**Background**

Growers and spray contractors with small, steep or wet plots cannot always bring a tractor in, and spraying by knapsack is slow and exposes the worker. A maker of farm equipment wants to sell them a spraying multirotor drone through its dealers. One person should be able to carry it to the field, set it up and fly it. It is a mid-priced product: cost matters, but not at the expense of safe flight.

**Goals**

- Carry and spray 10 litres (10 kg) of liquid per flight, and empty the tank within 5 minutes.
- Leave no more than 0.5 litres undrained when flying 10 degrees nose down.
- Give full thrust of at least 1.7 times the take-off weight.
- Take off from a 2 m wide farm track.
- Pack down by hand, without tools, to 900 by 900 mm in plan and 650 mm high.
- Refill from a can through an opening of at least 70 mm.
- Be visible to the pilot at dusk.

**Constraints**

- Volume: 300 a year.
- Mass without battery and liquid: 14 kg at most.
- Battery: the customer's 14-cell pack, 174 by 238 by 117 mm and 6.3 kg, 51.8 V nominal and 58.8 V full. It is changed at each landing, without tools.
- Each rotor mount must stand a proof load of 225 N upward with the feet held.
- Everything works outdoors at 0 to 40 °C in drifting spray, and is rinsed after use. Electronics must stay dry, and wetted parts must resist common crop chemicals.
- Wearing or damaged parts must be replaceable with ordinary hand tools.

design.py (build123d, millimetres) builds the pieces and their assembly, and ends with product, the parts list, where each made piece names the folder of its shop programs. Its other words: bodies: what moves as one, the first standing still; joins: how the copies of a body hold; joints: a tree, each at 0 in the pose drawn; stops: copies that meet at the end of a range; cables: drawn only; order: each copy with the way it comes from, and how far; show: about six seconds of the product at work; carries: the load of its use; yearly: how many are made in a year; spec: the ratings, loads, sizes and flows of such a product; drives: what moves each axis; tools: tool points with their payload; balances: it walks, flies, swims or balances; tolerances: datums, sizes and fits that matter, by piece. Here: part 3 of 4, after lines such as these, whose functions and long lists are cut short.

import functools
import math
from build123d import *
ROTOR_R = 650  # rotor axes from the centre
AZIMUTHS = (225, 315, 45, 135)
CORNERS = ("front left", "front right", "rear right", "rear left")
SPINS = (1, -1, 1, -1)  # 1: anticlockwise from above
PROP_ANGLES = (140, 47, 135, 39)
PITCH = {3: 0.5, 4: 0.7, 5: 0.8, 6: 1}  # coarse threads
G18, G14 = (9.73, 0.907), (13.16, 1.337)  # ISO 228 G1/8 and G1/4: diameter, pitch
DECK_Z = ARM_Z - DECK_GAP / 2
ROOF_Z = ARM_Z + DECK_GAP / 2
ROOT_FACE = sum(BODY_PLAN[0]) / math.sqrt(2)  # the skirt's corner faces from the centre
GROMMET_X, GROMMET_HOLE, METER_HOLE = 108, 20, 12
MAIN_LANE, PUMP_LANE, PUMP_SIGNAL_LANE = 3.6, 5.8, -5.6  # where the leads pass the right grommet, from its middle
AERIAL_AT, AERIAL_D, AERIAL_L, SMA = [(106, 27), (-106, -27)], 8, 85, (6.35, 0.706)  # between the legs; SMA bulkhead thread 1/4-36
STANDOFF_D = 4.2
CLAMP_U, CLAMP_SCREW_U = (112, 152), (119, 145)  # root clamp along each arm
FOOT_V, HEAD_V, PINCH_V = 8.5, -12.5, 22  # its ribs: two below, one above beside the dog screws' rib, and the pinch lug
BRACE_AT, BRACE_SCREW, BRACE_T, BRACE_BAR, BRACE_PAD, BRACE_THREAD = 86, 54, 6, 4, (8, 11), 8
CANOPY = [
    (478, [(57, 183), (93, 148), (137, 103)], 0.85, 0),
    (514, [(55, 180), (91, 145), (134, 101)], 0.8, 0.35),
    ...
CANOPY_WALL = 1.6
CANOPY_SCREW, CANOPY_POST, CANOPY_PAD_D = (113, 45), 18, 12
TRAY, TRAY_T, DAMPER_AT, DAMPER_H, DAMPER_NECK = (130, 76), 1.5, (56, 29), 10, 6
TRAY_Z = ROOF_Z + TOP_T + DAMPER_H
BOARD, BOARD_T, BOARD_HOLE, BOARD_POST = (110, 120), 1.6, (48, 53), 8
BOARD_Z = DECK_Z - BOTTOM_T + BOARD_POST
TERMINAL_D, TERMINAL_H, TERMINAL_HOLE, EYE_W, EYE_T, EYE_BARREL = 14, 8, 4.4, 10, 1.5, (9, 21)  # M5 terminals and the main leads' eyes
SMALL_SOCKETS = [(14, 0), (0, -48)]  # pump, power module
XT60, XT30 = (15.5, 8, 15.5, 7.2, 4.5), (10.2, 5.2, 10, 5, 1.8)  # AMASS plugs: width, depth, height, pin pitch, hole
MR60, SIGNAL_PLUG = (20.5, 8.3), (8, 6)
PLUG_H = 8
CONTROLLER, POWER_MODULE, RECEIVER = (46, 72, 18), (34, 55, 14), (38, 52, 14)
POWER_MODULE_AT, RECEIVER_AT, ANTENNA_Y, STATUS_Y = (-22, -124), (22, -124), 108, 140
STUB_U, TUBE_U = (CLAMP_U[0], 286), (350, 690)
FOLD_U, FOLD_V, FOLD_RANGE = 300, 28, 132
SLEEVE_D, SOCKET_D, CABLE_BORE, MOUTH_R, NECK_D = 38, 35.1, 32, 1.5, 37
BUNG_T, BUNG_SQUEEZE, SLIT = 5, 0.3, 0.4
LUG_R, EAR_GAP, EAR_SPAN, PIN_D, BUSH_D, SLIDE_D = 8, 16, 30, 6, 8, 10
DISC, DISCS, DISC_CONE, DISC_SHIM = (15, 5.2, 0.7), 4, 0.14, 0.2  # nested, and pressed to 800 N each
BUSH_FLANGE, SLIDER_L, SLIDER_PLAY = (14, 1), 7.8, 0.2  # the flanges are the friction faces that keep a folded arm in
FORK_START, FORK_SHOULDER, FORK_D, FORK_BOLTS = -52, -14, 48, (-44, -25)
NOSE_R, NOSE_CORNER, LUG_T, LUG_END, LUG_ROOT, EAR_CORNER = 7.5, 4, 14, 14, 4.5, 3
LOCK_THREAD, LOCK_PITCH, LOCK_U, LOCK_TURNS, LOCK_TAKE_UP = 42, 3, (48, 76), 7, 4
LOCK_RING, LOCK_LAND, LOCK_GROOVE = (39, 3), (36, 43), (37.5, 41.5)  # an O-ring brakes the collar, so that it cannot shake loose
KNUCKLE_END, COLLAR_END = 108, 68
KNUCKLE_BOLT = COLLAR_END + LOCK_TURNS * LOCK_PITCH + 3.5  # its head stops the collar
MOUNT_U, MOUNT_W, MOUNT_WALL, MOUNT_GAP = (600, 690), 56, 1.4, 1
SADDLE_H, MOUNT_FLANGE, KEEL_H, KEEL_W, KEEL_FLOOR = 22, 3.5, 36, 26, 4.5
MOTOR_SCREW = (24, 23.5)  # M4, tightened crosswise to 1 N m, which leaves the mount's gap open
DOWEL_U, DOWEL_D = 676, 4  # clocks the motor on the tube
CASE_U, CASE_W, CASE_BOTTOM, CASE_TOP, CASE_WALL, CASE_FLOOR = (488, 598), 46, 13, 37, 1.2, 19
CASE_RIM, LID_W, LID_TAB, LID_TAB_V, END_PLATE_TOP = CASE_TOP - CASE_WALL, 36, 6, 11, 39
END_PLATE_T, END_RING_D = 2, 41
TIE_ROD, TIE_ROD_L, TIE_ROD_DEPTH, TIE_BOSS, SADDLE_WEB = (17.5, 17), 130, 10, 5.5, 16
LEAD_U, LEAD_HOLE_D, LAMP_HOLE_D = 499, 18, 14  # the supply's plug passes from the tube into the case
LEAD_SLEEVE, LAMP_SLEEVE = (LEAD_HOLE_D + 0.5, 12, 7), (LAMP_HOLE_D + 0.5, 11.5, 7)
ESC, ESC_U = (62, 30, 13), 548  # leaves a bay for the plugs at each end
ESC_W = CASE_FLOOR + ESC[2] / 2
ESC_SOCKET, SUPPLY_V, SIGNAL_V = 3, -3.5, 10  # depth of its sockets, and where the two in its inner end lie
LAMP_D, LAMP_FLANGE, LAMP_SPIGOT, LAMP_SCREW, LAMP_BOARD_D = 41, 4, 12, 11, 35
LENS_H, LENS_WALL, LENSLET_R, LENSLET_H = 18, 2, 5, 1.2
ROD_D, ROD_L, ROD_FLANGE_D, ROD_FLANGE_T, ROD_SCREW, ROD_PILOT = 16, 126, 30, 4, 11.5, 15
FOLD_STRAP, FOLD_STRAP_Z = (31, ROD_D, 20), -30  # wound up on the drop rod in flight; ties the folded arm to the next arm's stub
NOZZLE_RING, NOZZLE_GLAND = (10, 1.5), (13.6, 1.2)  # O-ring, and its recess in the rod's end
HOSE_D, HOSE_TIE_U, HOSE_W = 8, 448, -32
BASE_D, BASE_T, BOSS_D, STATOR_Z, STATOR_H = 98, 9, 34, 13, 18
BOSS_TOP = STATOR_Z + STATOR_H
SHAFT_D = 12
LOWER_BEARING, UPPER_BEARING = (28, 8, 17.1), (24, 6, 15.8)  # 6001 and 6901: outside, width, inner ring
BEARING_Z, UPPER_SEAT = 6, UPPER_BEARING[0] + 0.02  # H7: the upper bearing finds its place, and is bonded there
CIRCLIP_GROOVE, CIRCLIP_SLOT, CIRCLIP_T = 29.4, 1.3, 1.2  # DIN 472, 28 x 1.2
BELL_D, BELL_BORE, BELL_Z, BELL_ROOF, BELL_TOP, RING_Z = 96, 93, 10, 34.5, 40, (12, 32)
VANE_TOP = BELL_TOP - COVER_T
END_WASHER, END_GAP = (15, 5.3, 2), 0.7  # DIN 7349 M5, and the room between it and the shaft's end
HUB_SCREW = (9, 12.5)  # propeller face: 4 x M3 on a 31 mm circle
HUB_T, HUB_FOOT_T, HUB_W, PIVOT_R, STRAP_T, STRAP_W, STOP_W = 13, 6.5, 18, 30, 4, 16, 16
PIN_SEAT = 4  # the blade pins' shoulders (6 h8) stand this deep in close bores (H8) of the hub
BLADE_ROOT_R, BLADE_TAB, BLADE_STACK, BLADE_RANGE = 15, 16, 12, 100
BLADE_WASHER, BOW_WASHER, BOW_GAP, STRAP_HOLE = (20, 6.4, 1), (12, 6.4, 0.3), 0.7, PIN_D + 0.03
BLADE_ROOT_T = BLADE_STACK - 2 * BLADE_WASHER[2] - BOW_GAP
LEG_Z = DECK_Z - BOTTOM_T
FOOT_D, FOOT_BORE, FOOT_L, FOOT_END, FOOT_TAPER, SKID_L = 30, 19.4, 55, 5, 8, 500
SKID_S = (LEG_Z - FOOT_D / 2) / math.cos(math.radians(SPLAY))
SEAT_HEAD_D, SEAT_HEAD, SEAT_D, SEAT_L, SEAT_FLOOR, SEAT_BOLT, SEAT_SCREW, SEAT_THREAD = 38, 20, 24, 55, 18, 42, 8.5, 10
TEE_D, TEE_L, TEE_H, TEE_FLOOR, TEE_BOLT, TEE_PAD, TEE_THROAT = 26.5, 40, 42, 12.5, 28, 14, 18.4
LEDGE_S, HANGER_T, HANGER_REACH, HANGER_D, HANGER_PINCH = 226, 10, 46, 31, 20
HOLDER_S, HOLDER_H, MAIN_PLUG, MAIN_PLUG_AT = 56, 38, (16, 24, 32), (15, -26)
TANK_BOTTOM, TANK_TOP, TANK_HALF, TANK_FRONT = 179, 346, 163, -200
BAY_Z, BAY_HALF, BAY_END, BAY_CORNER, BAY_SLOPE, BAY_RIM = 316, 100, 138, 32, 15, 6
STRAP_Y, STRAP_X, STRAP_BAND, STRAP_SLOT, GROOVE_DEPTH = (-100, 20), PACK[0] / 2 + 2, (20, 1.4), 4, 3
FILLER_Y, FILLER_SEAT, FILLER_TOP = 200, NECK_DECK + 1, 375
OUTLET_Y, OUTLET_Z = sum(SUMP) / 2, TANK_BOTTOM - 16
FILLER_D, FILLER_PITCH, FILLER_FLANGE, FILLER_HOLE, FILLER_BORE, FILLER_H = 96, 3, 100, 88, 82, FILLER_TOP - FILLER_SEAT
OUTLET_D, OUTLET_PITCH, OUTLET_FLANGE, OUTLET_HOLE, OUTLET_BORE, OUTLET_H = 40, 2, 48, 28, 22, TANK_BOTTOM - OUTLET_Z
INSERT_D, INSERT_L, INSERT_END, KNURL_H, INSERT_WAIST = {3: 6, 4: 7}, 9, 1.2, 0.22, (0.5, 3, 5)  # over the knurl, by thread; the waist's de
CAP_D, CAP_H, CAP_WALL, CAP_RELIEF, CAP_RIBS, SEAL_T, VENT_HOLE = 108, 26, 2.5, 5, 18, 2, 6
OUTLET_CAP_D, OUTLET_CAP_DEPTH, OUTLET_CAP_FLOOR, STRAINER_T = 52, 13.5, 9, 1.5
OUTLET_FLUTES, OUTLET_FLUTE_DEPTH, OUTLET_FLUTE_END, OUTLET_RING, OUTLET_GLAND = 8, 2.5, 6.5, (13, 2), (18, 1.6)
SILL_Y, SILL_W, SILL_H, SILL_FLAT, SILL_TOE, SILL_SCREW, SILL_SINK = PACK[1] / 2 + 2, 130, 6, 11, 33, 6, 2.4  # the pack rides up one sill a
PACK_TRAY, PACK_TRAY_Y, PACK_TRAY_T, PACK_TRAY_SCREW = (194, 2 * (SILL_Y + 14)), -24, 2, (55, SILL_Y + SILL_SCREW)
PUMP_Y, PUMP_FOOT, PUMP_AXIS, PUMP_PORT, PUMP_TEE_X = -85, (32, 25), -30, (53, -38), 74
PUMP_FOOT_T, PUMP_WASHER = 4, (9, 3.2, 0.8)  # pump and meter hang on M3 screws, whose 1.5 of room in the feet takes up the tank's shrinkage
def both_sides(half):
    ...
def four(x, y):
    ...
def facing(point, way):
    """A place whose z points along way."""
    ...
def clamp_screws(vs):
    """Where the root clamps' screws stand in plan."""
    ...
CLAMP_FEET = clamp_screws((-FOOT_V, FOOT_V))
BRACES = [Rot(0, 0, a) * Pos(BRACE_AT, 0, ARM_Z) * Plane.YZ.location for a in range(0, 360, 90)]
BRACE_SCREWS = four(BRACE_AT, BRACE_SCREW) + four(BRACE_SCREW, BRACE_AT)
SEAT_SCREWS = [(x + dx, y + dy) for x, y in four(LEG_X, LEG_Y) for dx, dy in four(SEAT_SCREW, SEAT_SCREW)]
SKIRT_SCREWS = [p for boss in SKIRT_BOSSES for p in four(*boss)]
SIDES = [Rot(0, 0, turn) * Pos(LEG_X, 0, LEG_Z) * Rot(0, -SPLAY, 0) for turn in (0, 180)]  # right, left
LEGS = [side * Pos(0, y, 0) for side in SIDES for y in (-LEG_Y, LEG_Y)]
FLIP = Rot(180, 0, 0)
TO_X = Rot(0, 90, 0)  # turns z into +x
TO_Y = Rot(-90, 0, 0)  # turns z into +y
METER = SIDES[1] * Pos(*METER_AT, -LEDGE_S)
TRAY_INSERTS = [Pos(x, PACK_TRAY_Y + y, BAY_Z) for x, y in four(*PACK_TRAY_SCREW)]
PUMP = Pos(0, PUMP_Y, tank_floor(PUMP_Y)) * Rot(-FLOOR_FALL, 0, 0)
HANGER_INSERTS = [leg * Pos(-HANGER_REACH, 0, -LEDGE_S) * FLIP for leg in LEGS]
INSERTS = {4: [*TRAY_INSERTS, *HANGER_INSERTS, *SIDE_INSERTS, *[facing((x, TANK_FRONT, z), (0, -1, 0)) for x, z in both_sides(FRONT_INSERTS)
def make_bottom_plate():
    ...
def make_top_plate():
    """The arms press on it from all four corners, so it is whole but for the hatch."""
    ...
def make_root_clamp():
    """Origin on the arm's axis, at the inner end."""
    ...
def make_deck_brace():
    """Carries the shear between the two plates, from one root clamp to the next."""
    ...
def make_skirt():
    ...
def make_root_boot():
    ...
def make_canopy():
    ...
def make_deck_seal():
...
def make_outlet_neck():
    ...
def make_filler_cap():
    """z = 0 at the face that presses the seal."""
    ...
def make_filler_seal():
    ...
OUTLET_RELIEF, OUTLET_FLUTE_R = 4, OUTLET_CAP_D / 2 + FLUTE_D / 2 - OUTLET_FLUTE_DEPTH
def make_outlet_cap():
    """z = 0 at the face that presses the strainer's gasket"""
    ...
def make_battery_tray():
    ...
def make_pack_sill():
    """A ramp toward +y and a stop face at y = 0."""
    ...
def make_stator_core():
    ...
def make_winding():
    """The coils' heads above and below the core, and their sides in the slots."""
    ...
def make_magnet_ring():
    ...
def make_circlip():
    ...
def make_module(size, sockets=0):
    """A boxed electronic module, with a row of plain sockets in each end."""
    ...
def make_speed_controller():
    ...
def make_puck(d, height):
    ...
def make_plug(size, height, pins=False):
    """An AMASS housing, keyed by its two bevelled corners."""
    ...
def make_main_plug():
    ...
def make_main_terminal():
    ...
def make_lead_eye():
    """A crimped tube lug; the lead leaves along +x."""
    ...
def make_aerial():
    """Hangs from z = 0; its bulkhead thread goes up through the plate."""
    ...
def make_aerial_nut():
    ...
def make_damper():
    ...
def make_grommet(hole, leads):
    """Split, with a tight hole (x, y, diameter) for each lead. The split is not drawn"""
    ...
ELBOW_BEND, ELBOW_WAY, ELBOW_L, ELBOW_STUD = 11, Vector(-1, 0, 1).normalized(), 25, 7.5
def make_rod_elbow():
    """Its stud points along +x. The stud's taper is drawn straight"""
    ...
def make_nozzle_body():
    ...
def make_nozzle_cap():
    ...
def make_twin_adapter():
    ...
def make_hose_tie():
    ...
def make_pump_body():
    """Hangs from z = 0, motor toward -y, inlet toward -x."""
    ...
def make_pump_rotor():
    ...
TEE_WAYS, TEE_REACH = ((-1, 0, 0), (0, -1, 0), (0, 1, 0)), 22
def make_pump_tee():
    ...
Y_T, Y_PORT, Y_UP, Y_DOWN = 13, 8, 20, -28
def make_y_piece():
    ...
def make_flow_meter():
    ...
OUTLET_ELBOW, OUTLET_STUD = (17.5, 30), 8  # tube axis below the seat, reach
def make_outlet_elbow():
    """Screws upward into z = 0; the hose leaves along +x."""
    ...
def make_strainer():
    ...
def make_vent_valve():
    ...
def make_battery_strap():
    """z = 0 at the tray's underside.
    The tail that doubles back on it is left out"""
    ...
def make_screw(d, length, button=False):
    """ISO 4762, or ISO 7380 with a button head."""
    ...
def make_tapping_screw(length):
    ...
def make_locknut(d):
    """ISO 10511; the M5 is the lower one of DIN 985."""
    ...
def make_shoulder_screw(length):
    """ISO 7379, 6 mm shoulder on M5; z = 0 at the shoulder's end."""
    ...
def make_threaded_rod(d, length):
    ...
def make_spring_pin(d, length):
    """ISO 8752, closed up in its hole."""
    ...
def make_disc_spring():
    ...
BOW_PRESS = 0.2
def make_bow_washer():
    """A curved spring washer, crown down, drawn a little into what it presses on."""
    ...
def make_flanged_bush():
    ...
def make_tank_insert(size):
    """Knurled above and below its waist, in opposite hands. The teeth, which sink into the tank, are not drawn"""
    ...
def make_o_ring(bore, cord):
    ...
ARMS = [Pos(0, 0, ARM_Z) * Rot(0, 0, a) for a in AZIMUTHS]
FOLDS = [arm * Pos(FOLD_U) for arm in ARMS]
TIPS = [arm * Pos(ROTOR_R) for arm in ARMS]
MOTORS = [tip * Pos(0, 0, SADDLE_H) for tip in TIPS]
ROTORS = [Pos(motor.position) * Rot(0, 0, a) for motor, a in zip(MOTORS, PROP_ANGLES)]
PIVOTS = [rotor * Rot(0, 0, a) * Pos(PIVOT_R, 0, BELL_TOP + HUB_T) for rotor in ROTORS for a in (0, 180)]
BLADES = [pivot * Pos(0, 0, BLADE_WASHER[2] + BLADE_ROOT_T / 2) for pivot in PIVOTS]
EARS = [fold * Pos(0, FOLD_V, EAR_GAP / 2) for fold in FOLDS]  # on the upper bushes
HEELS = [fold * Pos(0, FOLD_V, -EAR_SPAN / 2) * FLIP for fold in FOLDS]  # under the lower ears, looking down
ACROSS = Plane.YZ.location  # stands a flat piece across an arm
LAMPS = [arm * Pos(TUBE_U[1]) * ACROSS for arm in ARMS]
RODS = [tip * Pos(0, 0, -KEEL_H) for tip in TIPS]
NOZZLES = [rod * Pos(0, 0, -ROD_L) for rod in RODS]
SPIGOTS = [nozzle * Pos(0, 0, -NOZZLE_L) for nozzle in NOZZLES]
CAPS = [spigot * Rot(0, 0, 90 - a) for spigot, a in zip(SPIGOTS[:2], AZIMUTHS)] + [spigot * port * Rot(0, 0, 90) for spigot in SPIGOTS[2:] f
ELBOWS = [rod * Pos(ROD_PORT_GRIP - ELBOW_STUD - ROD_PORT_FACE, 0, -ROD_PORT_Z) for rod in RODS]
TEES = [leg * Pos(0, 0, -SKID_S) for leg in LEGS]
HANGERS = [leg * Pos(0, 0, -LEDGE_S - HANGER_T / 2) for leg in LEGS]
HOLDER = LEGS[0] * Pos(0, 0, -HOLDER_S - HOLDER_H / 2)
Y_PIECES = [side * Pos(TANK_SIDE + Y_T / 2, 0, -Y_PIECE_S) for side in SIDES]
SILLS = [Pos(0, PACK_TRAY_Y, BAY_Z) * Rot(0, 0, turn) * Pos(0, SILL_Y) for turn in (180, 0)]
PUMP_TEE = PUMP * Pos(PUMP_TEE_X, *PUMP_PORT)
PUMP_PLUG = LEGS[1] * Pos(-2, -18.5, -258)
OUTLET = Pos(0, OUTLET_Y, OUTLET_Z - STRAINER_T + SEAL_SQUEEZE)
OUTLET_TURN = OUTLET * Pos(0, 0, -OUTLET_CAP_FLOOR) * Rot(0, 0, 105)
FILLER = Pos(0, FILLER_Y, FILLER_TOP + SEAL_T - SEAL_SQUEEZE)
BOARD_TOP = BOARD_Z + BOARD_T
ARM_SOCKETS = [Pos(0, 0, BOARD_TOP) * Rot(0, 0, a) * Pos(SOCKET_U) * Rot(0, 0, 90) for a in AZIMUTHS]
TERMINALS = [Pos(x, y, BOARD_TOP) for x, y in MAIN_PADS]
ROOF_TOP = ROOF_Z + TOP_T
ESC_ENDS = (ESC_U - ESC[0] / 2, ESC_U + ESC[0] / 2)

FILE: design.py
GROMMET_LEADS = [(0, -MAIN_LANE, 6), (0, MAIN_LANE, 6), (PUMP_LANE, 0, 4), (PUMP_SIGNAL_LANE, 0, 2)]

if __name__ == "__main__":
    m3x8, m4x8, m4x10, m4x35 = (make_screw(d, length, True) for d, length in ((3, 8), (4, 8), (4, 10), (4, 35)))
    m3x10, m4x45, nut3, nut4 = make_screw(3, 10), make_screw(4, 45), make_locknut(3), make_locknut(4)

    def copies(piece, places):
        return [place * piece for place in places]

    def each(frames, *places):
        return [frame * place for frame in frames for place in places]

    def level(points, z, turn=Location()):
        return [Pos(x, y, z) * turn for x, y in points]

    assembly = Compound(children=[
        Pos(0, 0, LEG_Z) * make_bottom_plate(),  # Bottom plate-1
        Pos(0, 0, ROOF_Z) * make_top_plate(),  # Top plate-1
        Pos(0, 0, DECK_Z) * make_skirt(),  # Skirt-1
        Pos(0, 0, ROOF_Z) * make_deck_seal(),  # Deck seal-1
        Pos(0, 0, CANOPY[0][0]) * make_canopy(),  # Canopy-1
        *copies(make_root_clamp(), each(ARMS, Pos(CLAMP_U[0]))),  # Root clamp
        *copies(make_deck_brace(), each(BRACES, Pos(0, 0, -BRACE_T / 2))),  # Deck brace
        *copies(m3x8, level(BRACE_SCREWS, LEG_Z, FLIP) + level(BRACE_SCREWS, ROOF_TOP)),  # Brace screw
        *copies(make_root_boot(), each(ARMS, Pos(ROOT_FACE))),  # Root boot
        *copies(m4x8, level(CLAMP_FEET, LEG_Z, FLIP)),  # Clamp foot screw
        *copies(m4x8, level(clamp_screws([HEAD_V]), ROOF_TOP)),  # Top plate screw
        *copies(m4x10, level(clamp_screws([0]), ROOF_TOP)),  # Dog screw
        *copies(m4x35, level(clamp_screws([PINCH_V]), ROOF_TOP)),  # Pinch screw
        *copies(make_tapping_screw(9.5), level(SKIRT_SCREWS, LEG_Z, FLIP)),  # Skirt screw
        Pos(GROMMET_X, 0, DECK_Z) * make_grommet(GROMMET_HOLE, GROMMET_LEADS),  # Grommet-1
        Pos(-GROMMET_X, 0, DECK_Z) * make_grommet(METER_HOLE, [(0, 0, 2.5)]),  # Meter grommet-1
        *copies(make_aerial(), level(AERIAL_AT, LEG_Z)),  # Aerial
        *copies(make_aerial_nut(), level(AERIAL_AT, DECK_Z)),  # Aerial nut
        *copies(ring(STANDOFF_D, 3, CANOPY_POST), level(four(*CANOPY_SCREW), ROOF_Z)),  # Canopy post
        *copies(m3x8, level(four(*CANOPY_SCREW), ROOF_Z + CANOPY_POST + CANOPY_WALL)),  # Canopy screw
        Pos(0, 0, BOARD_Z) * make_power_board(),  # Power board-1
        *copies(ring(STANDOFF_D, 3, BOARD_POST), level(four(*BOARD_HOLE), LEG_Z)),  # Board post
        *copies(m3x8, level(four(*BOARD_HOLE), BOARD_TOP)),  # Board screw
        *copies(make_main_terminal(), TERMINALS),  # Main terminal
        *copies(make_lead_eye(), each(TERMINALS, Pos(0, 0, TERMINAL_H))),  # Lead eye
        *copies(make_screw(5, 8, True), each(TERMINALS, Pos(0, 0, TERMINAL_H + EYE_T))),  # Terminal screw
        *copies(make_plug(XT60, XT60[2], True), ARM_SOCKETS),  # Arm socket
        *copies(make_plug(XT60, PLUG_H), each(ARM_SOCKETS, Pos(0, 0, XT60[2]))),  # Arm plug
        *copies(make_plug(XT30, XT30[2], True), level(SMALL_SOCKETS, BOARD_TOP)),  # Small socket
        *copies(make_plug(XT30, PLUG_H), level(SMALL_SOCKETS, BOARD_TOP + XT30[2])),  # Small plug
        Pos(*POWER_MODULE_AT, ROOF_TOP) * make_module(POWER_MODULE, 2),  # Power module-1
        Pos(*RECEIVER_AT, ROOF_TOP) * make_module(RECEIVER, 3),  # Receiver-1
        Pos(0, 0, TRAY_Z) * make_avionics_tray(),  # Avionics tray-1
        *copies(make_damper(), level(four(*DAMPER_AT), ROOF_TOP)),  # Damper
        Pos(0, 0, TRAY_Z + TRAY_T) * make_module(CONTROLLER, 5),  # Flight controller-1
        Pos(0, ANTENNA_Y, ROOF_TOP) * make_puck(60, 15),  # Satellite antenna-1
        Pos(0, STATUS_Y, LEG_Z) * FLIP * make_puck(26, 7),  # Status light-1

        *copies(make_arm_stub(), each(ARMS, Pos(STUB_U[0]))),  # Arm stub
        *copies(make_lead_bung(), each(ARMS, Pos(STUB_U[0]) * ACROSS * Rot(0, 0, 90), Pos(TUBE_U[0]) * ACROSS)),  # Lead bung
        *copies(make_fold_fork(), FOLDS),  # Fold fork
        *copies(m4x45, each(FOLDS, *[Pos(u, SLEEVE_D / 2) * TO_Y for u in FORK_BOLTS])),  # Fork bolt
        *copies(nut4, each(FOLDS, *[Pos(u, -SLEEVE_D / 2) * TO_Y * FLIP for u in FORK_BOLTS])),  # Fork nut
        *copies(make_arm_crush_tube(), each(FOLDS, *[Pos(u, -ARM_CRUSH_L / 2) * TO_Y for u in FORK_BOLTS], Pos(KNUCKLE_BOLT, 0, -ARM_CRUSH_L / 2))),  # Arm crush tube
        *copies(make_shoulder_screw(EAR_SPAN), each(EARS, Pos(0, 0, SLIDER_L - EAR_SPAN))),  # Fold pin
        *copies(make_fold_slider(), EARS),  # Fold slider
        *copies(ring(DISC[0], 5.1, DISC_SHIM), HEELS),  # Fold shim
        *copies(make_disc_spring(), each(HEELS, *[Pos(0, 0, DISC_SHIM + k * DISC[2]) for k in range(DISCS)])),  # Disc spring
        *copies(make_locknut(5), each(HEELS, Pos(0, 0, DISC_SHIM + DISCS * DISC[2] + DISC_CONE))),  # Fold nut
        *copies(make_fold_knuckle(), FOLDS),  # Fold knuckle
        *copies(make_flanged_bush(), each(FOLDS, Pos(0, FOLD_V, LUG_T / 2), Pos(0, FOLD_V, -LUG_T / 2) * FLIP)),  # Fold bush
        *copies(make_lock_collar(), FOLDS),  # Lock collar
        *copies(make_o_ring(*LOCK_RING), each(FOLDS, Pos(sum(LOCK_GROOVE) / 2) * TO_X)),  # Lock ring
        *copies(make_arm_tube(), each(ARMS, Pos(TUBE_U[0]))),  # Arm tube
        *copies(m4x45, each(FOLDS, Pos(KNUCKLE_BOLT, 0, SLEEVE_D / 2))),  # Knuckle bolt
        *copies(nut4, each(FOLDS, Pos(KNUCKLE_BOLT, 0, -SLEEVE_D / 2) * FLIP * Rot(0, 0, 90))),  # Knuckle nut
        *copies(make_hose_tie(), each(ARMS, Pos(HOSE_TIE_U))),  # Hose tie
        *copies(make_motor_saddle(), TIPS),  # Motor saddle
        *copies(make_motor_clamp(), TIPS),  # Motor clamp
        *copies(make_spring_pin(DOWEL_D, 20), each(ARMS, Pos(DOWEL_U, 0, -KEEL_H + 0.5) * FLIP)),  # Mount pin
        *copies(make_screw(4, 35), each(TIPS, *level(four(*MOTOR_SCREW), -MOUNT_GAP / 2 - MOUNT_FLANGE, FLIP))),  # Motor screw
        *copies(make_esc_case(), each(ARMS, Pos(CASE_U[0]))),  # ESC case
        *copies(make_esc_end_plate(), each(ARMS, Pos(CASE_U[0] - END_PLATE_T) * ACROSS)),  # ESC end plate
        *copies(make_esc_lead_plate(), each(ARMS, Pos(CASE_U[1]) * ACROSS)),  # ESC lead plate
        *copies(make_esc_lid(), each(ARMS, Pos(sum(CASE_U) / 2, 0, CASE_RIM))),  # ESC lid
        *copies(make_phase_grommet(), each(ARMS, Pos(MOUNT_U[0] - BUNG_T, 0, ESC_W) * ACROSS)),  # Phase grommet
        *copies(make_speed_controller(), each(ARMS, Pos(ESC_U, 0, CASE_FLOOR))),  # Speed controller
        *copies(make_plug(XT60, PLUG_H + ESC_SOCKET), each(ARMS, Pos(ESC_ENDS[0] - PLUG_H, SUPPLY_V, ESC_W) * ACROSS)),  # Supply plug
        *copies(make_plug(SIGNAL_PLUG, PLUG_H + ESC_SOCKET), each(ARMS, Pos(ESC_ENDS[0] - PLUG_H, SIGNAL_V, ESC_W) * ACROSS * Rot(0, 0, 90))),  # Signal plug
        *copies(make_plug(MR60, PLUG_H + ESC_SOCKET), each(ARMS, Pos(ESC_ENDS[1] - ESC_SOCKET, 0, ESC_W) * ACROSS)),  # Phase plug
        *copies(make_threaded_rod(3, TIE_ROD_L), each(ARMS, *[Pos(MOUNT_U[0] + TIE_ROD_DEPTH, v, w) * TO_X for v, w in both_sides([TIE_ROD])])),  # Tie rod
        *copies(nut3, each(ARMS, *[Pos(CASE_U[0] - END_PLATE_T, v, w) * TO_X * FLIP for v, w in both_sides([TIE_ROD])])),  # Tie nut
        *copies(make_lamp_base(), LAMPS),  # Lamp base

        *copies(ring(*LEAD_SLEEVE), each(ARMS, Pos(LEAD_U, 0, CASE_FLOOR) * FLIP)),  # Lead sleeve
        *copies(ring(*LAMP_SLEEVE), each(LAMPS, Pos(0, 0, LAMP_FLANGE) * FLIP)),  # Lamp sleeve
        *copies(make_lamp_board(), each(LAMPS, Pos(0, 0, LAMP_FLANGE))),  # Lamp board
        *copies(make_lamp_lens(), each(LAMPS, Pos(0, 0, LAMP_FLANGE))),  # Lamp lens
        *copies(m3x8, each(LAMPS, *level(both_sides([(LAMP_SCREW, 0)]), LAMP_FLANGE + BOARD_T + LENS_WALL))),  # Lamp screw
        *copies(make_drop_rod(), RODS),  # Drop rod
        *copies(m3x10, each(RODS, *level(both_sides([(ROD_SCREW, 0)]), -ROD_FLANGE_T, FLIP))),  # Rod screw
        *copies(make_rod_elbow(), ELBOWS),  # Rod elbow
        *copies(ring(*FOLD_STRAP), each(RODS, Pos(0, 0, FOLD_STRAP_Z))),  # Fold strap
        *copies(make_nozzle_body(), NOZZLES),  # Nozzle body
        *copies(make_o_ring(*NOZZLE_RING), each(NOZZLES, Pos(0, 0, NOZZLE_GLAND[1] / 2))),  # Nozzle seal
        *copies(make_twin_adapter(), SPIGOTS[2:]),  # Twin adapter
        *copies(make_nozzle_cap(), CAPS),  # Nozzle cap

        *copies(make_motor_base(), MOTORS),  # Motor base
        *copies(make_stator_core(), each(MOTORS, Pos(0, 0, STATOR_Z))),  # Stator core
        *copies(make_winding(), each(MOTORS, Pos(0, 0, STATOR_Z))),  # Winding
        *copies(ring(LOWER_BEARING[0], LOWER_BEARING[2], LOWER_BEARING[1]), each(MOTORS, Pos(0, 0, BEARING_Z))),  # Lower bearing outer
        *copies(ring(LOWER_BEARING[2], SHAFT_D, LOWER_BEARING[1]), each(ROTORS, Pos(0, 0, BEARING_Z))),  # Lower bearing inner
        *copies(ring(UPPER_BEARING[0], UPPER_BEARING[2], UPPER_BEARING[1]), each(MOTORS, Pos(0, 0, BOSS_TOP - UPPER_BEARING[1]))),  # Upper bearing outer
        *copies(ring(UPPER_BEARING[2], SHAFT_D, UPPER_BEARING[1]), each(ROTORS, Pos(0, 0, BOSS_TOP - UPPER_BEARING[1]))),  # Upper bearing inner
        *copies(make_circlip(), each(MOTORS, Pos(0, 0, BEARING_Z - CIRCLIP_T))),  # Circlip
        *copies(make_bearing_spacer(), each(ROTORS, Pos(0, 0, BEARING_Z + LOWER_BEARING[1]))),  # Bearing spacer
        *copies(make_bell_spacer(), each(ROTORS, Pos(0, 0, BOSS_TOP))),  # Bell spacer
        *copies(make_motor_bell(), ROTORS),  # Motor bell
        *copies(make_fan_cover(), each(ROTORS, Pos(0, 0, VANE_TOP))),  # Fan cover
        *copies(make_magnet_ring(), each(ROTORS, Pos(0, 0, RING_Z[0]))),  # Magnet ring
        *copies(make_motor_shaft(), ROTORS),  # Motor shaft
        *copies(ring(*END_WASHER), each(ROTORS, Pos(0, 0, BEARING_Z - END_WASHER[2]))),  # Shaft washer
        *copies(make_screw(5, 10, True), each(ROTORS, Pos(0, 0, BEARING_Z - END_WASHER[2]) * FLIP)),  # Shaft screw
        *copies(make_propeller_hub(), each(ROTORS, Pos(0, 0, BELL_TOP))),  # Propeller hub
        *copies(make_screw(3, 12), each(ROTORS, *level(four(*HUB_SCREW), BELL_TOP + HUB_FOOT_T))),  # Hub screw
        *copies(make_hub_strap(), each(ROTORS, Pos(0, 0, BELL_TOP + HUB_T + BLADE_STACK))),  # Hub strap
        *copies(make_shoulder_screw(PIN_SEAT + BLADE_STACK + STRAP_T), each(PIVOTS, Pos(0, 0, -PIN_SEAT))),  # Blade pin
        *copies(make_blade_washer(), each(PIVOTS, Pos(), Pos(0, 0, BLADE_WASHER[2] + BLADE_ROOT_T))),  # Blade washer
        *copies(make_bow_washer(), each(PIVOTS, Pos(0, 0, BLADE_STACK - BOW_GAP - BOW_PRESS))),  # Spring washer
        *copies(make_pivot_bush(), BLADES),  # Pivot bush
        *copies(make_blade_ccw(), [place for k, place in enumerate(BLADES) if SPINS[k // 2] > 0]),  # Blade CCW
        *copies(make_blade_cw(), [place for k, place in enumerate(BLADES) if SPINS[k // 2] < 0]),  # Blade CW

        *copies(make_leg_seat(), LEGS),  # Leg seat
        *copies(m4x10, level(SEAT_SCREWS, DECK_Z)),  # Seat screw
        *copies(make_leg(), each(LEGS, Pos(0, 0, -SEAT_FLOOR))),  # Leg
        *copies(make_screw(4, 30, True), each(LEGS, Pos(-SEAT_D / 2, 0, -SEAT_BOLT) * TO_X * FLIP)),  # Seat bolt
        *copies(nut4, each(LEGS, Pos(SEAT_D / 2, 0, -SEAT_BOLT) * TO_X)),  # Seat nut
        *copies(make_leg_crush_tube(), each(LEGS, *[Pos(-LEG_CRUSH_L / 2, 0, -s) * TO_X for s in (SEAT_BOLT, SKID_S - TEE_BOLT, SKID_S)])),  # Leg crush tube
        *copies(make_skid(), each(SIDES, Pos(0, 0, -SKID_S))),  # Skid
        *copies(make_skid_tee(), TEES),  # Skid tee
        *copies(m4x35, each(TEES, *[Pos(-TEE_PAD, 0, z) * TO_X * FLIP for z in (0, TEE_BOLT)])),  # Tee bolt
        *copies(nut4, each(TEES, *[Pos(TEE_PAD, 0, z) * TO_X for z in (0, TEE_BOLT)])),  # Tee nut
        *copies(make_foot(), each(SIDES, *[facing((0, end * SKID_L / 2, -SKID_S), (0, -end, 0)) for end in (-1, 1)])),  # Foot
        *copies(make_tank_clamp(), HANGERS),  # Tank clamp
        *copies(make_screw(4, 14), each(HANGERS, Pos(HANGER_EAR, HANGER_PINCH) * TO_X)),  # Tank clamp screw
        HOLDER * make_plug_holder(),  # Plug holder-1
        HOLDER * Pos(*MAIN_PLUG_AT) * make_main_plug(),  # Main plug-1
        HOLDER * Pos(MAIN_PLUG_AT[0] + MAIN_PLUG[0] / 2 + HOLDER_WALL, MAIN_PLUG_AT[1]) * TO_X * make_tapping_screw(9.5),  # Plug screw-1
        HOLDER * Pos(HOLDER_PINCH[0], -HOLDER_PINCH[1]) * TO_Y * FLIP * make_screw(3, 16),  # Holder screw-1
        HOLDER * Pos(*HOLDER_PINCH) * TO_Y * nut3,  # Holder nut-1

        make_tank(),  # Tank-1
        Pos(0, FILLER_Y, FILLER_SEAT) * make_filler_neck(),  # Filler neck-1
        Pos(0, OUTLET_Y, TANK_BOTTOM) * FLIP * make_outlet_neck(),  # Outlet neck-1
        *copies(make_tank_insert(4), INSERTS[4]),  # Tank insert
        *copies(make_tank_insert(3), INSERTS[3]),  # Pump insert
        *copies(make_screw(4, 16, True), each(HANGER_INSERTS, Pos(0, 0, HANGER_T))),  # Tank screw
        FILLER * make_filler_cap(),  # Filler cap-1
        Pos(0, FILLER_Y, FILLER_TOP) * make_filler_seal(),  # Filler seal-1
        FILLER * Pos(0, 0, 4) * make_vent_valve(),  # Vent valve-1
        OUTLET * make_outlet_cap(),  # Outlet cap-1
        OUTLET * make_strainer(),  # Strainer-1
        OUTLET_TURN * make_outlet_elbow(),  # Outlet elbow-1
        OUTLET_TURN * Pos(0, 0, OUTLET_GLAND[1] / 2) * make_o_ring(*OUTLET_RING),  # Outlet seal-1
        Pos(0, PACK_TRAY_Y, BAY_Z) * make_battery_tray(),  # Battery tray-1
        *copies(make_pack_sill(), SILLS),  # Pack sill
        *copies(m4x10, each(TRAY_INSERTS, Pos(0, 0, SILL_H - SILL_SINK))),  # Tray screw
        *copies(make_battery_strap(), [Pos(0, y, BAY_Z) * Rot(0, 0, turn) for y, turn in zip(STRAP_Y, (0, 180))]),  # Battery strap
        PUMP * make_pump_body(),  # Pump body-1
        PUMP * make_pump_rotor(),  # Pump rotor-1
        *copies(ring(*PUMP_WASHER), each(INSERTS[3], Pos(0, 0, PUMP_FOOT_T))),  # Pump washer
        *copies(m3x10, each(INSERTS[3], Pos(0, 0, PUMP_FOOT_T + PUMP_WASHER[2]))),  # Pump screw
        METER * make_flow_meter(),  # Flow meter-1
        PUMP_TEE * make_pump_tee(),  # Pump tee-1
        *copies(ring(17, HOSE_D, 4), [PUMP_TEE * facing(Vector(way) * TEE_REACH, way) for way in TEE_WAYS]),  # Tee collar
        *copies(make_y_piece(), Y_PIECES),  # Y piece
        *copies(make_screw(4, 20, True), each(Y_PIECES, Pos(Y_T / 2) * TO_X)),  # Y screw
        PUMP_PLUG * make_plug((15.5, 6), 18),  # Pump plug-1
    ])


# ================================================================ product
def copy(name, *numbers):
    return [f"{name}-{n}" for n in numbers]


def of(name, k, count=1):
    """The copies of a piece that belong to arm, rotor, leg or side k."""
    return copy(name, *range(k * count + 1, (k + 1) * count + 1))


def point(place, x=0, y=0, z=0):
    return [round(v, 3) for v in (place * Pos(x, y, z)).position]


def way(place, x=0, y=0, z=0):
    return [round(b - a, 6) for a, b in zip(place.position, (place * Pos(Vector(x, y, z).normalized())).position)]


def offset_of(place, x=0, y=0, z=0):
    return [round(b - a, 3) for a, b in zip(place.position, point(place, x, y, z))]


def made(folder, material, finish, **more):
    return {"folder": folder, "material": material, "finish": finish, **more}


def bought(name, material, finish, grams, **more):
    return {"bought": name, "material": material, "finish": finish, "grams": grams, **more}


def thread(male, d, pitch, start, end):
    return {"male": male, "d": d, "pitch": pitch, "from": list(start), "to": list(end)}


def blade(k):
    return f"Blade {'CCW' if SPINS[k // 2] > 0 else 'CW'}-{k // 4 * 2 + k % 2 + 1}"


def caps(k):
    return copy("Nozzle cap", k + 1) if k < 2 else copy("Nozzle cap", 2 * k - 1, 2 * k) + copy("Twin adapter", k - 1)


AL6061, AL6063, AL7075, AL5052 = "aluminium 6061-T6", "aluminium 6063-T6", "aluminium 7075-T6", "aluminium 5052-H32"
ANODISED, BLACK, MILKY = "black anodised", "black plastic", "#e4e7e6 plastic"
STATOR = "wound stator 8318, 36 slots, 100 rpm/V, 14S, 3 kW"
PUMP_UNIT = "brushless motor 44-61 V 60 W with diaphragm pump head, 5 L/min, 3.5 bar, IP67, with controller"
NOZZLE = "spray nozzle set G1/8: anti-drip body, swivel twin adapter, swivel quick caps with 110-015 flat fan tips"
PUSH_TEE = "push-in tee, 8 mm tube, 10 bar"
AERIAL = "sleeve dipole aerial 2.4 GHz, IP67, sealed SMA bulkhead with coax tail"
SHOULDER_THREAD = [thread(True, 5, PITCH[5], (0, 0, -2.4), (0, 0, -9.5))]

pieces = {
    "Bottom plate": made("bottom_plate", AL7075, ANODISED),
    "Top plate": made("top_plate", AL7075, ANODISED),
    "Skirt": made("skirt", "ASA", BLACK),
    "Canopy": made("canopy", "ASA", "white plastic"),
    "Root clamp": made("root_clamp", AL6061, ANODISED),
    "Root boot": made("root_boot", "rubber EPDM", "black rubber"),
    "Avionics tray": made("avionics_tray", "phenolic laminate", BLACK),
    "Power board": made("power_board", "FR4", BLACK),
    "Arm stub": made("arm_stub", AL7075, ANODISED),
    "Arm tube": made("arm_tube", AL7075, ANODISED),
    "Fold fork": made("fold_fork", AL6061, ANODISED),
    "Fold knuckle": made("fold_knuckle", AL6061, ANODISED, threads=[thread(True, LOCK_THREAD, LOCK_PITCH, (LOCK_U[0], 0, 0), (LOCK_U[1], 0, 0))]),
    "Lock collar": made("lock_collar", "PA6-GF30", BLACK, threads=[thread(False, LOCK_THREAD, LOCK_PITCH, (COLLAR_SHOULDER, 0, 0), (COLLAR_END, 0, 0))]),
    "Motor saddle": made("motor_saddle", AL6063, ANODISED, threads=[
        thread(False, 3, PITCH[3], (MOUNT_U[0] - ROTOR_R, v, w), (MOUNT_U[0] - ROTOR_R + TIE_ROD_DEPTH + 2, v, w)) for v, w in both_sides([TIE_ROD])]),
    "Motor clamp": made("motor_clamp", AL6063, ANODISED),
    "ESC case": made("esc_case", AL6063, ANODISED),
    "ESC end plate": made("esc_end_plate", AL5052, ANODISED),
    "Lamp base": made("lamp_base", AL6061, ANODISED),
    "Lamp board": made("lamp_board", "FR4", "white plastic"),
    "Lamp lens": made("lamp_lens", "PC", "#d9dee6 plastic"),
    "Drop rod": made("drop_rod", AL6061, ANODISED),
    "Motor base": made("motor_base", AL6061, ANODISED),
    "Motor bell": made("motor_bell", AL6061, ANODISED),
    "Motor shaft": made("motor_shaft", "stainless steel 303", "stainless steel"),
    "Bearing spacer": made("bearing_spacer", "stainless steel 303", "stainless steel"),
    "Bell spacer": made("bell_spacer", "stainless steel 303", "stainless steel"),
    "Propeller hub": made("propeller_hub", AL7075, ANODISED),
    "Hub strap": made("hub_strap", AL7075, ANODISED),
    "Blade CCW": made("blade_ccw", "PA6.12-CF30", BLACK),
    "Blade CW": made("blade_cw", "PA6.12-CF30", BLACK),
    "Leg seat": made("leg_seat", AL6061, ANODISED),
    "Leg": made("leg", AL7075, ANODISED),
    "Skid": made("skid", AL6061, ANODISED),
    "Skid tee": made("skid_tee", "PA6-GF30", BLACK),
    "Foot": made("foot", "rubber EPDM", "black rubber"),
    "Tank clamp": made("tank_clamp", AL6061, ANODISED),
    "Plug holder": made("plug_holder", "PA12", BLACK),
    "Tank": made("tank", "HDPE", MILKY),
    "Filler cap": made("filler_cap", "PP", BLACK, threads=[thread(False, FILLER_D, FILLER_PITCH, (0, 0, -CAP_RELIEF), (0, 0, CAP_WALL - CAP_H))]),
    "Filler seal": made("filler_seal", "rubber EPDM", "black rubber"),
    "Outlet cap": made("outlet_cap", "acetal (POM)", "white plastic", threads=[thread(False, OUTLET_D, OUTLET_PITCH, (0, 0, OUTLET_RELIEF), (0, 0, OUTLET_CAP_DEPTH))]),
    "Battery tray": made("battery_tray", "phenolic laminate", BLACK),
    "Filler neck": made("filler_neck", "HDPE", MILKY, threads=[thread(True, FILLER_D, FILLER_PITCH, (0, 0, FILLER_H), (0, 0, FILLER_NECK[2][1]))]),
    "Outlet neck": made("outlet_neck", "HDPE", MILKY, threads=[thread(True, OUTLET_D, OUTLET_PITCH, (0, 0, OUTLET_H), (0, 0, OUTLET_NECK[2][1]))]),
    "Deck brace": made("deck_brace", AL6061, ANODISED),
    "Pivot bush": made("pivot_bush", "brass C360", "brass"),
    "Blade washer": made("blade_washer", "acetal (POM)", BLACK),
    "Arm crush tube": made("arm_crush_tube", AL6061, "aluminium"),
    "Leg crush tube": made("leg_crush_tube", AL6061, "aluminium"),
    "Fold slider": made("fold_slider", "brass C360", "brass"),
    "Fan cover": made("fan_cover", AL5052, ANODISED),
    "ESC lid": made("esc_lid", AL5052, ANODISED),
    "ESC lead plate": made("esc_lead_plate", AL5052, ANODISED),
    "Lead bung": made("lead_bung", "foam", "black rubber"),  # closed-cell EPDM
    "Phase grommet": made("phase_grommet", "rubber EPDM", "black rubber"),
    "Pack sill": made("pack_sill", "PA12", BLACK),

    "Stator core": bought(STATOR, "electrical steel M270-35A", "dark grey steel", 190),
    "Winding": bought(STATOR, "copper", "copper", 95),
    "Magnet ring": bought("rotor ring for stator 8318, 42 neodymium magnets on a steel back", "steel", "nickel", 115),
    "Lower bearing outer": {"bought": "BEARING 6001"}, "Lower bearing inner": {"bought": "BEARING 6001"},
    "Upper bearing outer": {"bought": "BEARING 6901"}, "Upper bearing inner": {"bought": "BEARING 6901"},
    "Circlip": bought("bore circlip DIN 472 28 x 1.2, groove 29.4 x 1.3", "spring steel", "blackened spring steel", 1.8),
    "Speed controller": bought("brushless speed controller 14S 80 A, 120 A peak, input limited to 60 A and speed to 4800 rpm, potted IP67, with XT60, MR60 and signal sockets and 12 V 0.5 A output", "epoxy", BLACK, 65),
    "Flight controller": bought("flight controller for spray drones, 5 V 2 W, with IMU, barometer, flight boundary, tilt cut-off and pump output", "aluminium", "dark grey paint", 85),
    "Power module": bought("power module 14S to 5 V 3 A, with voltage sensing and fuse", "aluminium", ANODISED, 40),
    "Receiver": bought("radio receiver 2.4 GHz, 5 V 0.5 W, two aerial sockets", "ABS", BLACK, 18),
    "Aerial": bought(AERIAL, "TPU", BLACK, 7, threads=[thread(True, *SMA, (0, 0, 0), (0, 0, 8))]),
    "Aerial nut": bought("panel nut 1/4-36 for SMA bulkheads", "brass", "nickel", 0.7, threads=[thread(False, *SMA, (0, 0, 0), (0, 0, 2.5))]),
    "Satellite antenna": bought("GNSS antenna with compass, CAN, 5 V 0.5 W", "ABS", BLACK, 40),
    "Status light": bought("status LED module 5 V 0.3 W", "PC", "clear", 6),
    "Arm socket": bought("AMASS XT60-F board socket, 60 A", "PA6", "yellow plastic", 3.5),
    "Arm plug": bought("AMASS XT60-M cable plug, 60 A", "PA6", "yellow plastic", 3.5),
    "Small socket": bought("AMASS XT30UPB-F board socket, 15 A", "PA6", "yellow plastic", 1),
    "Small plug": bought("AMASS XT30U-M cable plug, 15 A", "PA6", "yellow plastic", 1),
    "Supply plug": bought("AMASS XT60-F cable plug, 60 A, with sealing boot", "PA6", "yellow plastic", 3.5),
    "Phase plug": bought("AMASS MR60 three-pole cable plug, 60 A, with sealing boot", "PA6", "yellow plastic", 4.5),
    "Signal plug": bought("sealed four-pole cable plug, 2 mm pitch, 3 A, IP67", "PBT", "white plastic", 0.8),
    "Main terminal": bought("solder-in power terminal M5, 14 x 8, 250 A for 10 s", "brass", "tin", 9, threads=[thread(False, 5, PITCH[5], (0, 0, TERMINAL_H), (0, 0, 0.5))]),
    "Lead eye": bought("crimp tube lug M5, 10 mm2", "copper", "tin", 3.5),
    "Pump plug": bought("sealed in-line plug pair 2+2 poles, 15 A, IP67", "PA6", "yellow plastic", 4),
    "Main plug": bought("anti-spark plug with 8 mm contacts, 110 A, 300 A for 10 s", "PA6", "orange plastic", 26),
    "Battery strap": bought("hook-and-loop battery strap 20 x 750 with buckle", "fabric", "black fabric", 14, flexible=True),
    "Damper": bought("silicone ball damper 13 x 10, for 6 mm holes", "silicone", "blue rubber", 1.2),
    "Grommet": bought("split multi-hole sealing grommet for a 20 mm hole, 2 mm panel, IP65", "rubber", "black rubber", 2.5),
    "Meter grommet": bought("split sealing grommet for a 12 mm hole, 2.5 mm lead, 2 mm panel, IP65", "rubber", "black rubber", 1.2),
    "Deck seal": bought("EPDM sponge edge-sealing profile for 1 to 2 mm sheet, 1.05 m, ends bonded", "foam", "black rubber", 18),
    "Lock ring": {"bought": "ORING 39x3", "material": "rubber NBR", "finish": "black rubber"},
    "Nozzle seal": {"bought": "ORING 10x1.5", "material": "rubber FKM", "finish": "black rubber"},
    "Outlet seal": {"bought": "ORING 13x2", "material": "rubber FKM", "finish": "black rubber"},
    "Lead sleeve": bought("slit rubber cable sleeve 18.5 x 12 x 7", "rubber", "black rubber", 1.2),  # the leads are bedded in it with sealant
    "Lamp sleeve": bought("rubber cable sleeve 14.5 x 11.5 x 7", "rubber", "black rubber", 0.4),
    "Pump body": bought(PUMP_UNIT, "PA6-GF30", BLACK, 298), "Pump rotor": bought(PUMP_UNIT, "steel", "steel", 90),
    "Flow meter": bought("turbine flow meter 0.3-6 L/min, Hall output 5 V, 12 mm push-in ports", "acetal (POM)", "white plastic", 28),
    "Pump tee": bought(PUSH_TEE, "PBT", BLACK, 11), "Tee collar": bought(PUSH_TEE, "acetal (POM)", "red plastic", 0.8),
    "Y piece": bought("push-in Y piece, 8 mm tube, 10 bar, with fixing hole", "PBT", BLACK, 12),
    "Outlet elbow": bought("push-in swivel elbow G1/4, 12 mm tube, 10 bar", "PBT", BLACK, 26, threads=[thread(True, *G14, (0, 0, 0), (0, 0, OUTLET_STUD))]),
    "Rod elbow": bought("push-in 45 degree swivel elbow R1/8 with sealant, 8 mm tube, 10 bar", "PBT", BLACK, 9, threads=[thread(True, *G18, (0, 0, 0), (ELBOW_STUD, 0, 0))]),
    "Nozzle body": bought(NOZZLE, "acetal (POM)", BLACK, 20, threads=[thread(True, *G18, (0, 0, 0), (0, 0, 7))]),
    "Twin adapter": bought(NOZZLE, "acetal (POM)", BLACK, 16), "Nozzle cap": bought(NOZZLE, "acetal (POM)", "#d0281e plastic", 9),
    "Strainer": bought("thimble strainer, 50 mesh, with 39 mm gasket rim", "rubber EPDM", "grey plastic", 5),
    "Vent valve": bought("duckbill vent valve for a 6 mm hole", "silicone", "black rubber", 0.4),
    "Hose tie": bought("double-loop cable tie 4.8 x 200", "PA6", BLACK, 1.3, flexible=True),
    "Fold strap": bought("hook-and-loop strap 20 x 400 with buckle", "fabric", "black fabric", 8, flexible=True),
    "Tank insert": bought("closed-end knurled heat-set insert M4, 7 x 9, waisted, for a 6.5 mm hole", "brass", "brass", 1.7, threads=[thread(False, 4, PITCH[4], (0, 0, 0), (0, 0, 0.8 - INSERT_L))]),
    "Pump insert": bought("closed-end knurled heat-set insert M3, 6 x 9, waisted, for a 5.5 mm hole", "brass", "brass", 1.3, threads=[thread(False, 3, PITCH[3], (0, 0, 0), (0, 0, 0.8 - INSERT_L))]),
    "Pump washer": bought("large or penny washer ISO7093 M3, 9 x 0.8, stainless A2", "stainless steel 304", "stainless steel", 0.35),
    "Fold pin": bought("shoulder screw 6 x 30, M5, ISO 7379, 12.9, zinc flake, h8 as coated", "alloy steel 12.9", "zinc flake", 10.4, threads=SHOULDER_THREAD),
    "Blade pin": bought("shoulder screw 6 x 20, M5, ISO 7379, 12.9, zinc flake, h8 as coated", "alloy steel 12.9", "zinc flake", 8.2, threads=SHOULDER_THREAD),
    "Fold bush": bought("flanged plain bush 6 x 8 x 6, flange 14, plastic", "filled pa6 with solid lubricant", "dark grey plastic", 0.3),
    "Disc spring": bought("disc spring 15 x 5.2 x 0.7, free height 1.25, 800 N", "stainless spring steel 301", "stainless steel", 0.85, flexible=True),
    "Spring washer": bought("curved spring washer 12 x 6.4 x 0.3, free height 1.4, 45 N at 0.7", "stainless spring steel 301", "stainless steel", 0.2, flexible=True),
    "Fold shim": bought("precision shim 5 x 15 x 0.2", "stainless spring steel 301", "stainless steel", 0.25),
    "Fold nut": bought("nylon-insert locknut DIN 985 M5", "stainless steel 304", "stainless steel", 1.2, threads=[thread(False, 5, PITCH[5], (0, 0, 0), (0, 0, 5))]),
    "Mount pin": bought("slotted spring pin ISO 8752 4 x 20, heavy duty, 11.24 kN", "stainless spring steel 301", "stainless steel", 1.2),
    "Shaft washer": bought("thick washer DIN 7349 M5, 15 x 2, 200 HV, zinc steel", "steel", "zinc steel", 2.4),
    # Hardened stainless standoffs, which are harder than the 7075 sheet that they are clinched in.
    "Board post": {"bought": "STANDOFF M3x8", "material": "stainless steel 420", "finish": "stainless steel"},
    "Canopy post": {"bought": "STANDOFF M3x18", "material": "stainless steel 420", "finish": "stainless steel"},
    **{name: {"bought": size, "finish": "stainless steel"} for size, names in {
        "ISO7380 M3x8": ["Board screw", "Canopy screw", "Lamp screw", "Brace screw"], "ISO7380 M4x8": ["Clamp foot screw", "Top plate screw"],
        "ISO7380 M4x10": ["Seat screw", "Dog screw", "Tray screw"], "ISO7380 M4x16": ["Tank screw"], "ISO7380 M4x20": ["Y screw"],
        "ISO7380 M4x30": ["Seat bolt"], "ISO7380 M4x35": ["Tee bolt", "Pinch screw"], "ISO7380 M5x8": ["Terminal screw"], "ISO7380 M5x10": ["Shaft screw"],
        "ISO4762 M3x10": ["Rod screw", "Pump screw"], "ISO4762 M3x12": ["Hub screw"], "ISO4762 M3x16": ["Holder screw"], "ISO4762 M4x14": ["Tank clamp screw"],
        "ISO4762 M4x35": ["Motor screw"], "ISO4762 M4x45": ["Fork bolt", "Knuckle bolt"], "TAPPING 2.9x9.5": ["Skirt screw", "Plug screw"],
        "ISO10511 M3": ["Tie nut", "Holder nut"], "ISO10511 M4": ["Fork nut", "Knuckle nut", "Seat nut", "Tee nut"],
        "ROD M3x130": ["Tie rod"],
    }.items() for name in names},
}

bodies = {"frame": ["Bottom plate-1"], "pump": ["Pump rotor-1"]}
joints = [{"name": "pump", "type": "hinge", "on": "frame", "moves": "pump", "at": point(PUMP, z=PUMP_AXIS), "axis": way(PUMP, y=1)}]
drives = [{"joint": "pump", "by": ["Pump body-1", "Pump rotor-1"], "rated": 0.12, "peak": 0.3, "speed": 27000}]
stops = []
inserts = of("Tank insert", 0, len(INSERTS[4])) + of("Pump insert", 0, len(INSERTS[3]))
joins = [
    *[[post, "Bottom plate-1", "press"] for post in of("Board post", 0, 4)],
    *[[post, "Top plate-1", "press"] for post in of("Canopy post", 0, 4)],
    *[[grommet, "Bottom plate-1", "snap"] for grommet in ("Grommet-1", "Meter grommet-1")],
    *[[damper, plate, "snap"] for damper in of("Damper", 0, 4) for plate in ("Top plate-1", "Avionics tray-1")],
    *[[module, plate, "glue"] for module, plate in (("Flight controller-1", "Avionics tray-1"), ("Satellite antenna-1", "Top plate-1"), ("Power module-1", "Top plate-1"),
                                                    ("Receiver-1", "Top plate-1"), ("Status light-1", "Bottom plate-1"))],  # foam tape
    *[[socket, "Power board-1", "solder"] for socket in of("Arm socket", 0, 4) + of("Small socket", 0, 2) + of("Main terminal", 0, 2)],
    ["Skirt-1", "Bottom plate-1", "glue"], ["Deck seal-1", "Top plate-1", "glue"],  # both are bedded in sealant
    ["Filler neck-1", "Tank-1", "weld"], ["Outlet neck-1", "Tank-1", "weld"],  # spin welds
    *[[insert, "Tank-1", "press"] for insert in inserts],  # melted in with a hot tip
    *[[strap, "Battery tray-1", "tie"] for strap in of("Battery strap", 0, 2)],  # threaded through its slots and buckled
    ["Pump tee-1", "Pump body-1", "press"],  # the tee's collet bites the pump's stem, and lets go when its collar is pushed
    ["Vent valve-1", "Filler cap-1", "snap"], ["Plug holder-1", "Leg-1", "clamp"],
]
LOCK_TRAVEL, BLADE_STOW = 360 * LOCK_TURNS, 78


def stowed(k):
    """Both blades of a rotor laid back along its arm."""
    side = 1 if math.sin(math.radians(PROP_ANGLES[k] - AZIMUTHS[k])) > 0 else -1
    return {f"blade {CORNERS[k]} 1": side * BLADE_STOW, f"blade {CORNERS[k]} 2": -side * BLADE_STOW}


for k, corner in enumerate(CORNERS):
    n, arm, collar, rotor, fold = k + 1, f"arm {corner}", f"collar {corner}", f"rotor {corner}", f"fold {corner}"
    bodies[arm] = [c for name in ("Fold knuckle", "Arm tube", "Knuckle bolt", "Knuckle nut", "Hose tie", "Motor saddle", "Motor clamp", "Mount pin", "ESC case", "Speed controller", "Lamp base",
                                  "Lamp board", "Lamp lens", "Drop rod", "Rod elbow", "Nozzle body", "Motor base", "Stator core", "Winding", "Lower bearing outer", "Upper bearing outer", "Circlip",
                                  "Lock ring", "ESC end plate", "ESC lead plate", "ESC lid", "Phase grommet", "Supply plug", "Signal plug", "Phase plug", "Lead sleeve", "Lamp sleeve",
                                  "Nozzle seal", "Fold strap") for c in of(name, k)]
    bodies[arm] += [c for name in ("Fold bush", "Tie rod", "Tie nut", "Lamp screw", "Rod screw") for c in of(name, k, 2)]
    bodies[arm] += of("Motor screw", k, 4) + copy("Lead bung", 2 * n) + copy("Arm crush tube", 3 * n) + caps(k)
    bodies[collar] = of("Lock collar", k)
    bodies[rotor] = [c for name in ("Motor bell", "Fan cover", "Magnet ring", "Motor shaft", "Lower bearing inner", "Upper bearing inner", "Bearing spacer", "Bell spacer", "Shaft washer", "Shaft screw",
                                    "Propeller hub", "Hub strap") for c in of(name, k)] + of("Hub screw", k, 4) + of("Blade pin", k, 2) + of("Spring washer", k, 2) + of("Blade washer", k, 4)
    joints += [
        {"name": fold, "type": "hinge", "on": "frame", "moves": arm, "at": point(FOLDS[k], y=FOLD_V), "axis": [0, 0, 1], "range": [0, FOLD_RANGE],
         "after": {collar: LOCK_TRAVEL, **stowed(k)}, "holds_by": [f"Fold bush-{2 * n}", f"Fold fork-{n}"]},  # pressed by the disc springs
        {"name": collar, "type": "screw", "on": arm, "moves": collar, "at": point(FOLDS[k]), "axis": way(FOLDS[k], x=1), "pitch": LOCK_PITCH, "range": [0, LOCK_TRAVEL],
         "holds_by": [f"Lock ring-{n}", f"Lock collar-{n}"]},
        {"name": rotor, "type": "hinge", "on": arm, "moves": rotor, "at": point(MOTORS[k], z=STATOR_Z), "axis": [0, 0, SPINS[k]]},
    ]
    drives.append({"joint": rotor, "by": [f"Stator core-{n}", f"Magnet ring-{n}"], "rated": 3.4, "peak": 6, "speed": 28800})
    stops += [{"joint": fold, "at": at, "between": [f"Fold knuckle-{n}", f"Fold fork-{n}"]} for at in (0, FOLD_RANGE)]
    stops += [{"joint": collar, "at": at, "between": [f"Lock collar-{n}", f"{other}-{n}"]} for at, other in ((0, "Fold fork"), (LOCK_TRAVEL, "Knuckle bolt"))]
    for b in (2 * k, 2 * k + 1):
        name = f"blade {corner} {b % 2 + 1}"
        bodies[name] = [blade(b), f"Pivot bush-{b + 1}"]
        joints.append({"name": name, "type": "hinge", "on": rotor, "moves": name, "at": point(BLADES[b]), "axis": [0, 0, 1], "range": [-BLADE_RANGE, BLADE_RANGE],
                       "holds_by": [f"Blade washer-{2 * b + 2}", blade(b)]})  # pressed by the spring washer
        stops += [{"joint": name, "at": at, "between": [blade(b), f"Propeller hub-{n}"]} for at in (-BLADE_RANGE, BLADE_RANGE)]
        joins += [[blade(b), f"Pivot bush-{b + 1}", "overmould"], [f"Fold bush-{b + 1}", f"Fold knuckle-{n}", "press"]]
    joins += [[f"{a}-{n}", f"{b}-{n}", how] for a, b, how in (
        ("Root clamp", "Arm stub", "clamp"), ("Root boot", "Arm stub", "press"), ("Fold fork", "Arm stub", "glue"), ("Fold knuckle", "Arm tube", "glue"), ("Hose tie", "Arm tube", "tie"), ("Fold strap", "Drop rod", "tie"),
        ("Mount pin", "Motor clamp", "press"), ("Speed controller", "ESC case", "glue"), ("Fan cover", "Motor bell", "glue"),
        ("Lead sleeve", "Arm tube", "press"), ("Lamp sleeve", "Lamp base", "press"), ("Phase grommet", "ESC lead plate", "press"),
        ("Lamp base", "Arm tube", "glue"), ("Stator core", "Motor base", "glue"), ("Magnet ring", "Motor bell", "glue"), ("Motor shaft", "Motor bell", "press"),
        ("Upper bearing outer", "Motor base", "glue"), ("Circlip", "Motor base", "snap"), ("Tank clamp", "Leg", "clamp"),
        # light push fits, drawn at the nominal size; the base's shoulder and end screw carry the thrust
        ("Lower bearing outer", "Motor base", "press"), ("Lower bearing inner", "Motor shaft", "press"), ("Upper bearing inner", "Motor shaft", "press"))]
    joins += [[bung, f"{tube}-{n}", "glue"] for bung, tube in zip(of("Lead bung", k, 2), ("Arm stub", "Arm tube"))]
    joins += [[crush, tube, "glue"] for crush, tube in zip(of("Arm crush tube", k, 3) + of("Leg crush tube", k, 3),
                                                           (f"Arm stub-{n}", f"Arm stub-{n}", f"Arm tube-{n}", f"Leg-{n}", f"Leg-{n}", f"Skid-{k // 2 + 1}"))]
    # Every screw in a tapped metal hole gets medium thread locker; only those at the rotors are listed, as glue
    # Lamp and canopy screws have a nylon patch instead, since liquid locker cracks the lens and the canopy.
    joins += [[screw, f"{part}-{n}", "glue"] for name, count, part in (("Shaft screw", 1, "Motor shaft"), ("Hub screw", 4, "Motor bell"), ("Blade pin", 2, "Propeller hub"),
                                                                       ("Motor screw", 4, "Motor base")) for screw in of(name, k, count)]
    joins += [[f"Foot-{n}", f"Skid-{k // 2 + 1}", "press"]]


# ---------------------------------------------------------------- order of assembly
WORLD = Location()


def put(names, place, direction, travel):
    return {"put": [names] if isinstance(names, str) else names, "from": way(place, *direction), "travel": travel}


def first(*names):
    return {"put": list(names)}


ABOVE, BELOW, OUTWARD, INWARD, LEFT, RIGHT = (0, 0, 1), (0, 0, -1), (1, 0, 0), (-1, 0, 0), (0, 1, 0), (0, -1, 0)
order = []

for k, side in enumerate(SIDES):
    n = k + 1
    order += [
        {"group": f"skid {n}", "steps": [
            first(f"Skid-{n}"), put(copy("Leg crush tube", 6 * n - 3, 6 * n), side, OUTWARD, 22),
            put(f"Skid tee-{2 * n - 1}", side, RIGHT, 220), put(f"Skid tee-{2 * n}", side, LEFT, 220),
            put(copy("Tee bolt", 4 * n - 3, 4 * n - 1), side, INWARD, 40), put(copy("Tee nut", 4 * n - 3, 4 * n - 1), side, OUTWARD, 10),
            put(f"Foot-{2 * n - 1}", side, RIGHT, 60), put(f"Foot-{2 * n}", side, LEFT, 60)]},
        *[{"group": f"leg {m + 1}", "steps": [
            first(f"Leg-{m + 1}"), put(of("Leg crush tube", m, 3)[:2], side, OUTWARD, 22),
            *[put("Plug holder-1", side, ABOVE, 90), put("Holder screw-1", side, RIGHT, 40), put("Holder nut-1", side, LEFT, 10)] * (m == 0),
            put(f"Leg seat-{m + 1}", side, ABOVE, 45), put(f"Seat bolt-{m + 1}", side, INWARD, 40), put(f"Seat nut-{m + 1}", side, OUTWARD, 10),
            put(f"Tank clamp-{m + 1}", side, BELOW, 240), put(f"Tank clamp screw-{m + 1}", side, OUTWARD, 20)]} for m in (2 * k, 2 * k + 1)],
        {"group": f"side frame {n}", "steps": [
            first(f"@skid {n}"), put(f"@leg {2 * n - 1}", side, ABOVE, 40), put(f"@leg {2 * n}", side, ABOVE, 40),
            put(copy("Tee bolt", 4 * n - 2, 4 * n), side, INWARD, 40), put(copy("Tee nut", 4 * n - 2, 4 * n), side, OUTWARD, 10)]},
    ]
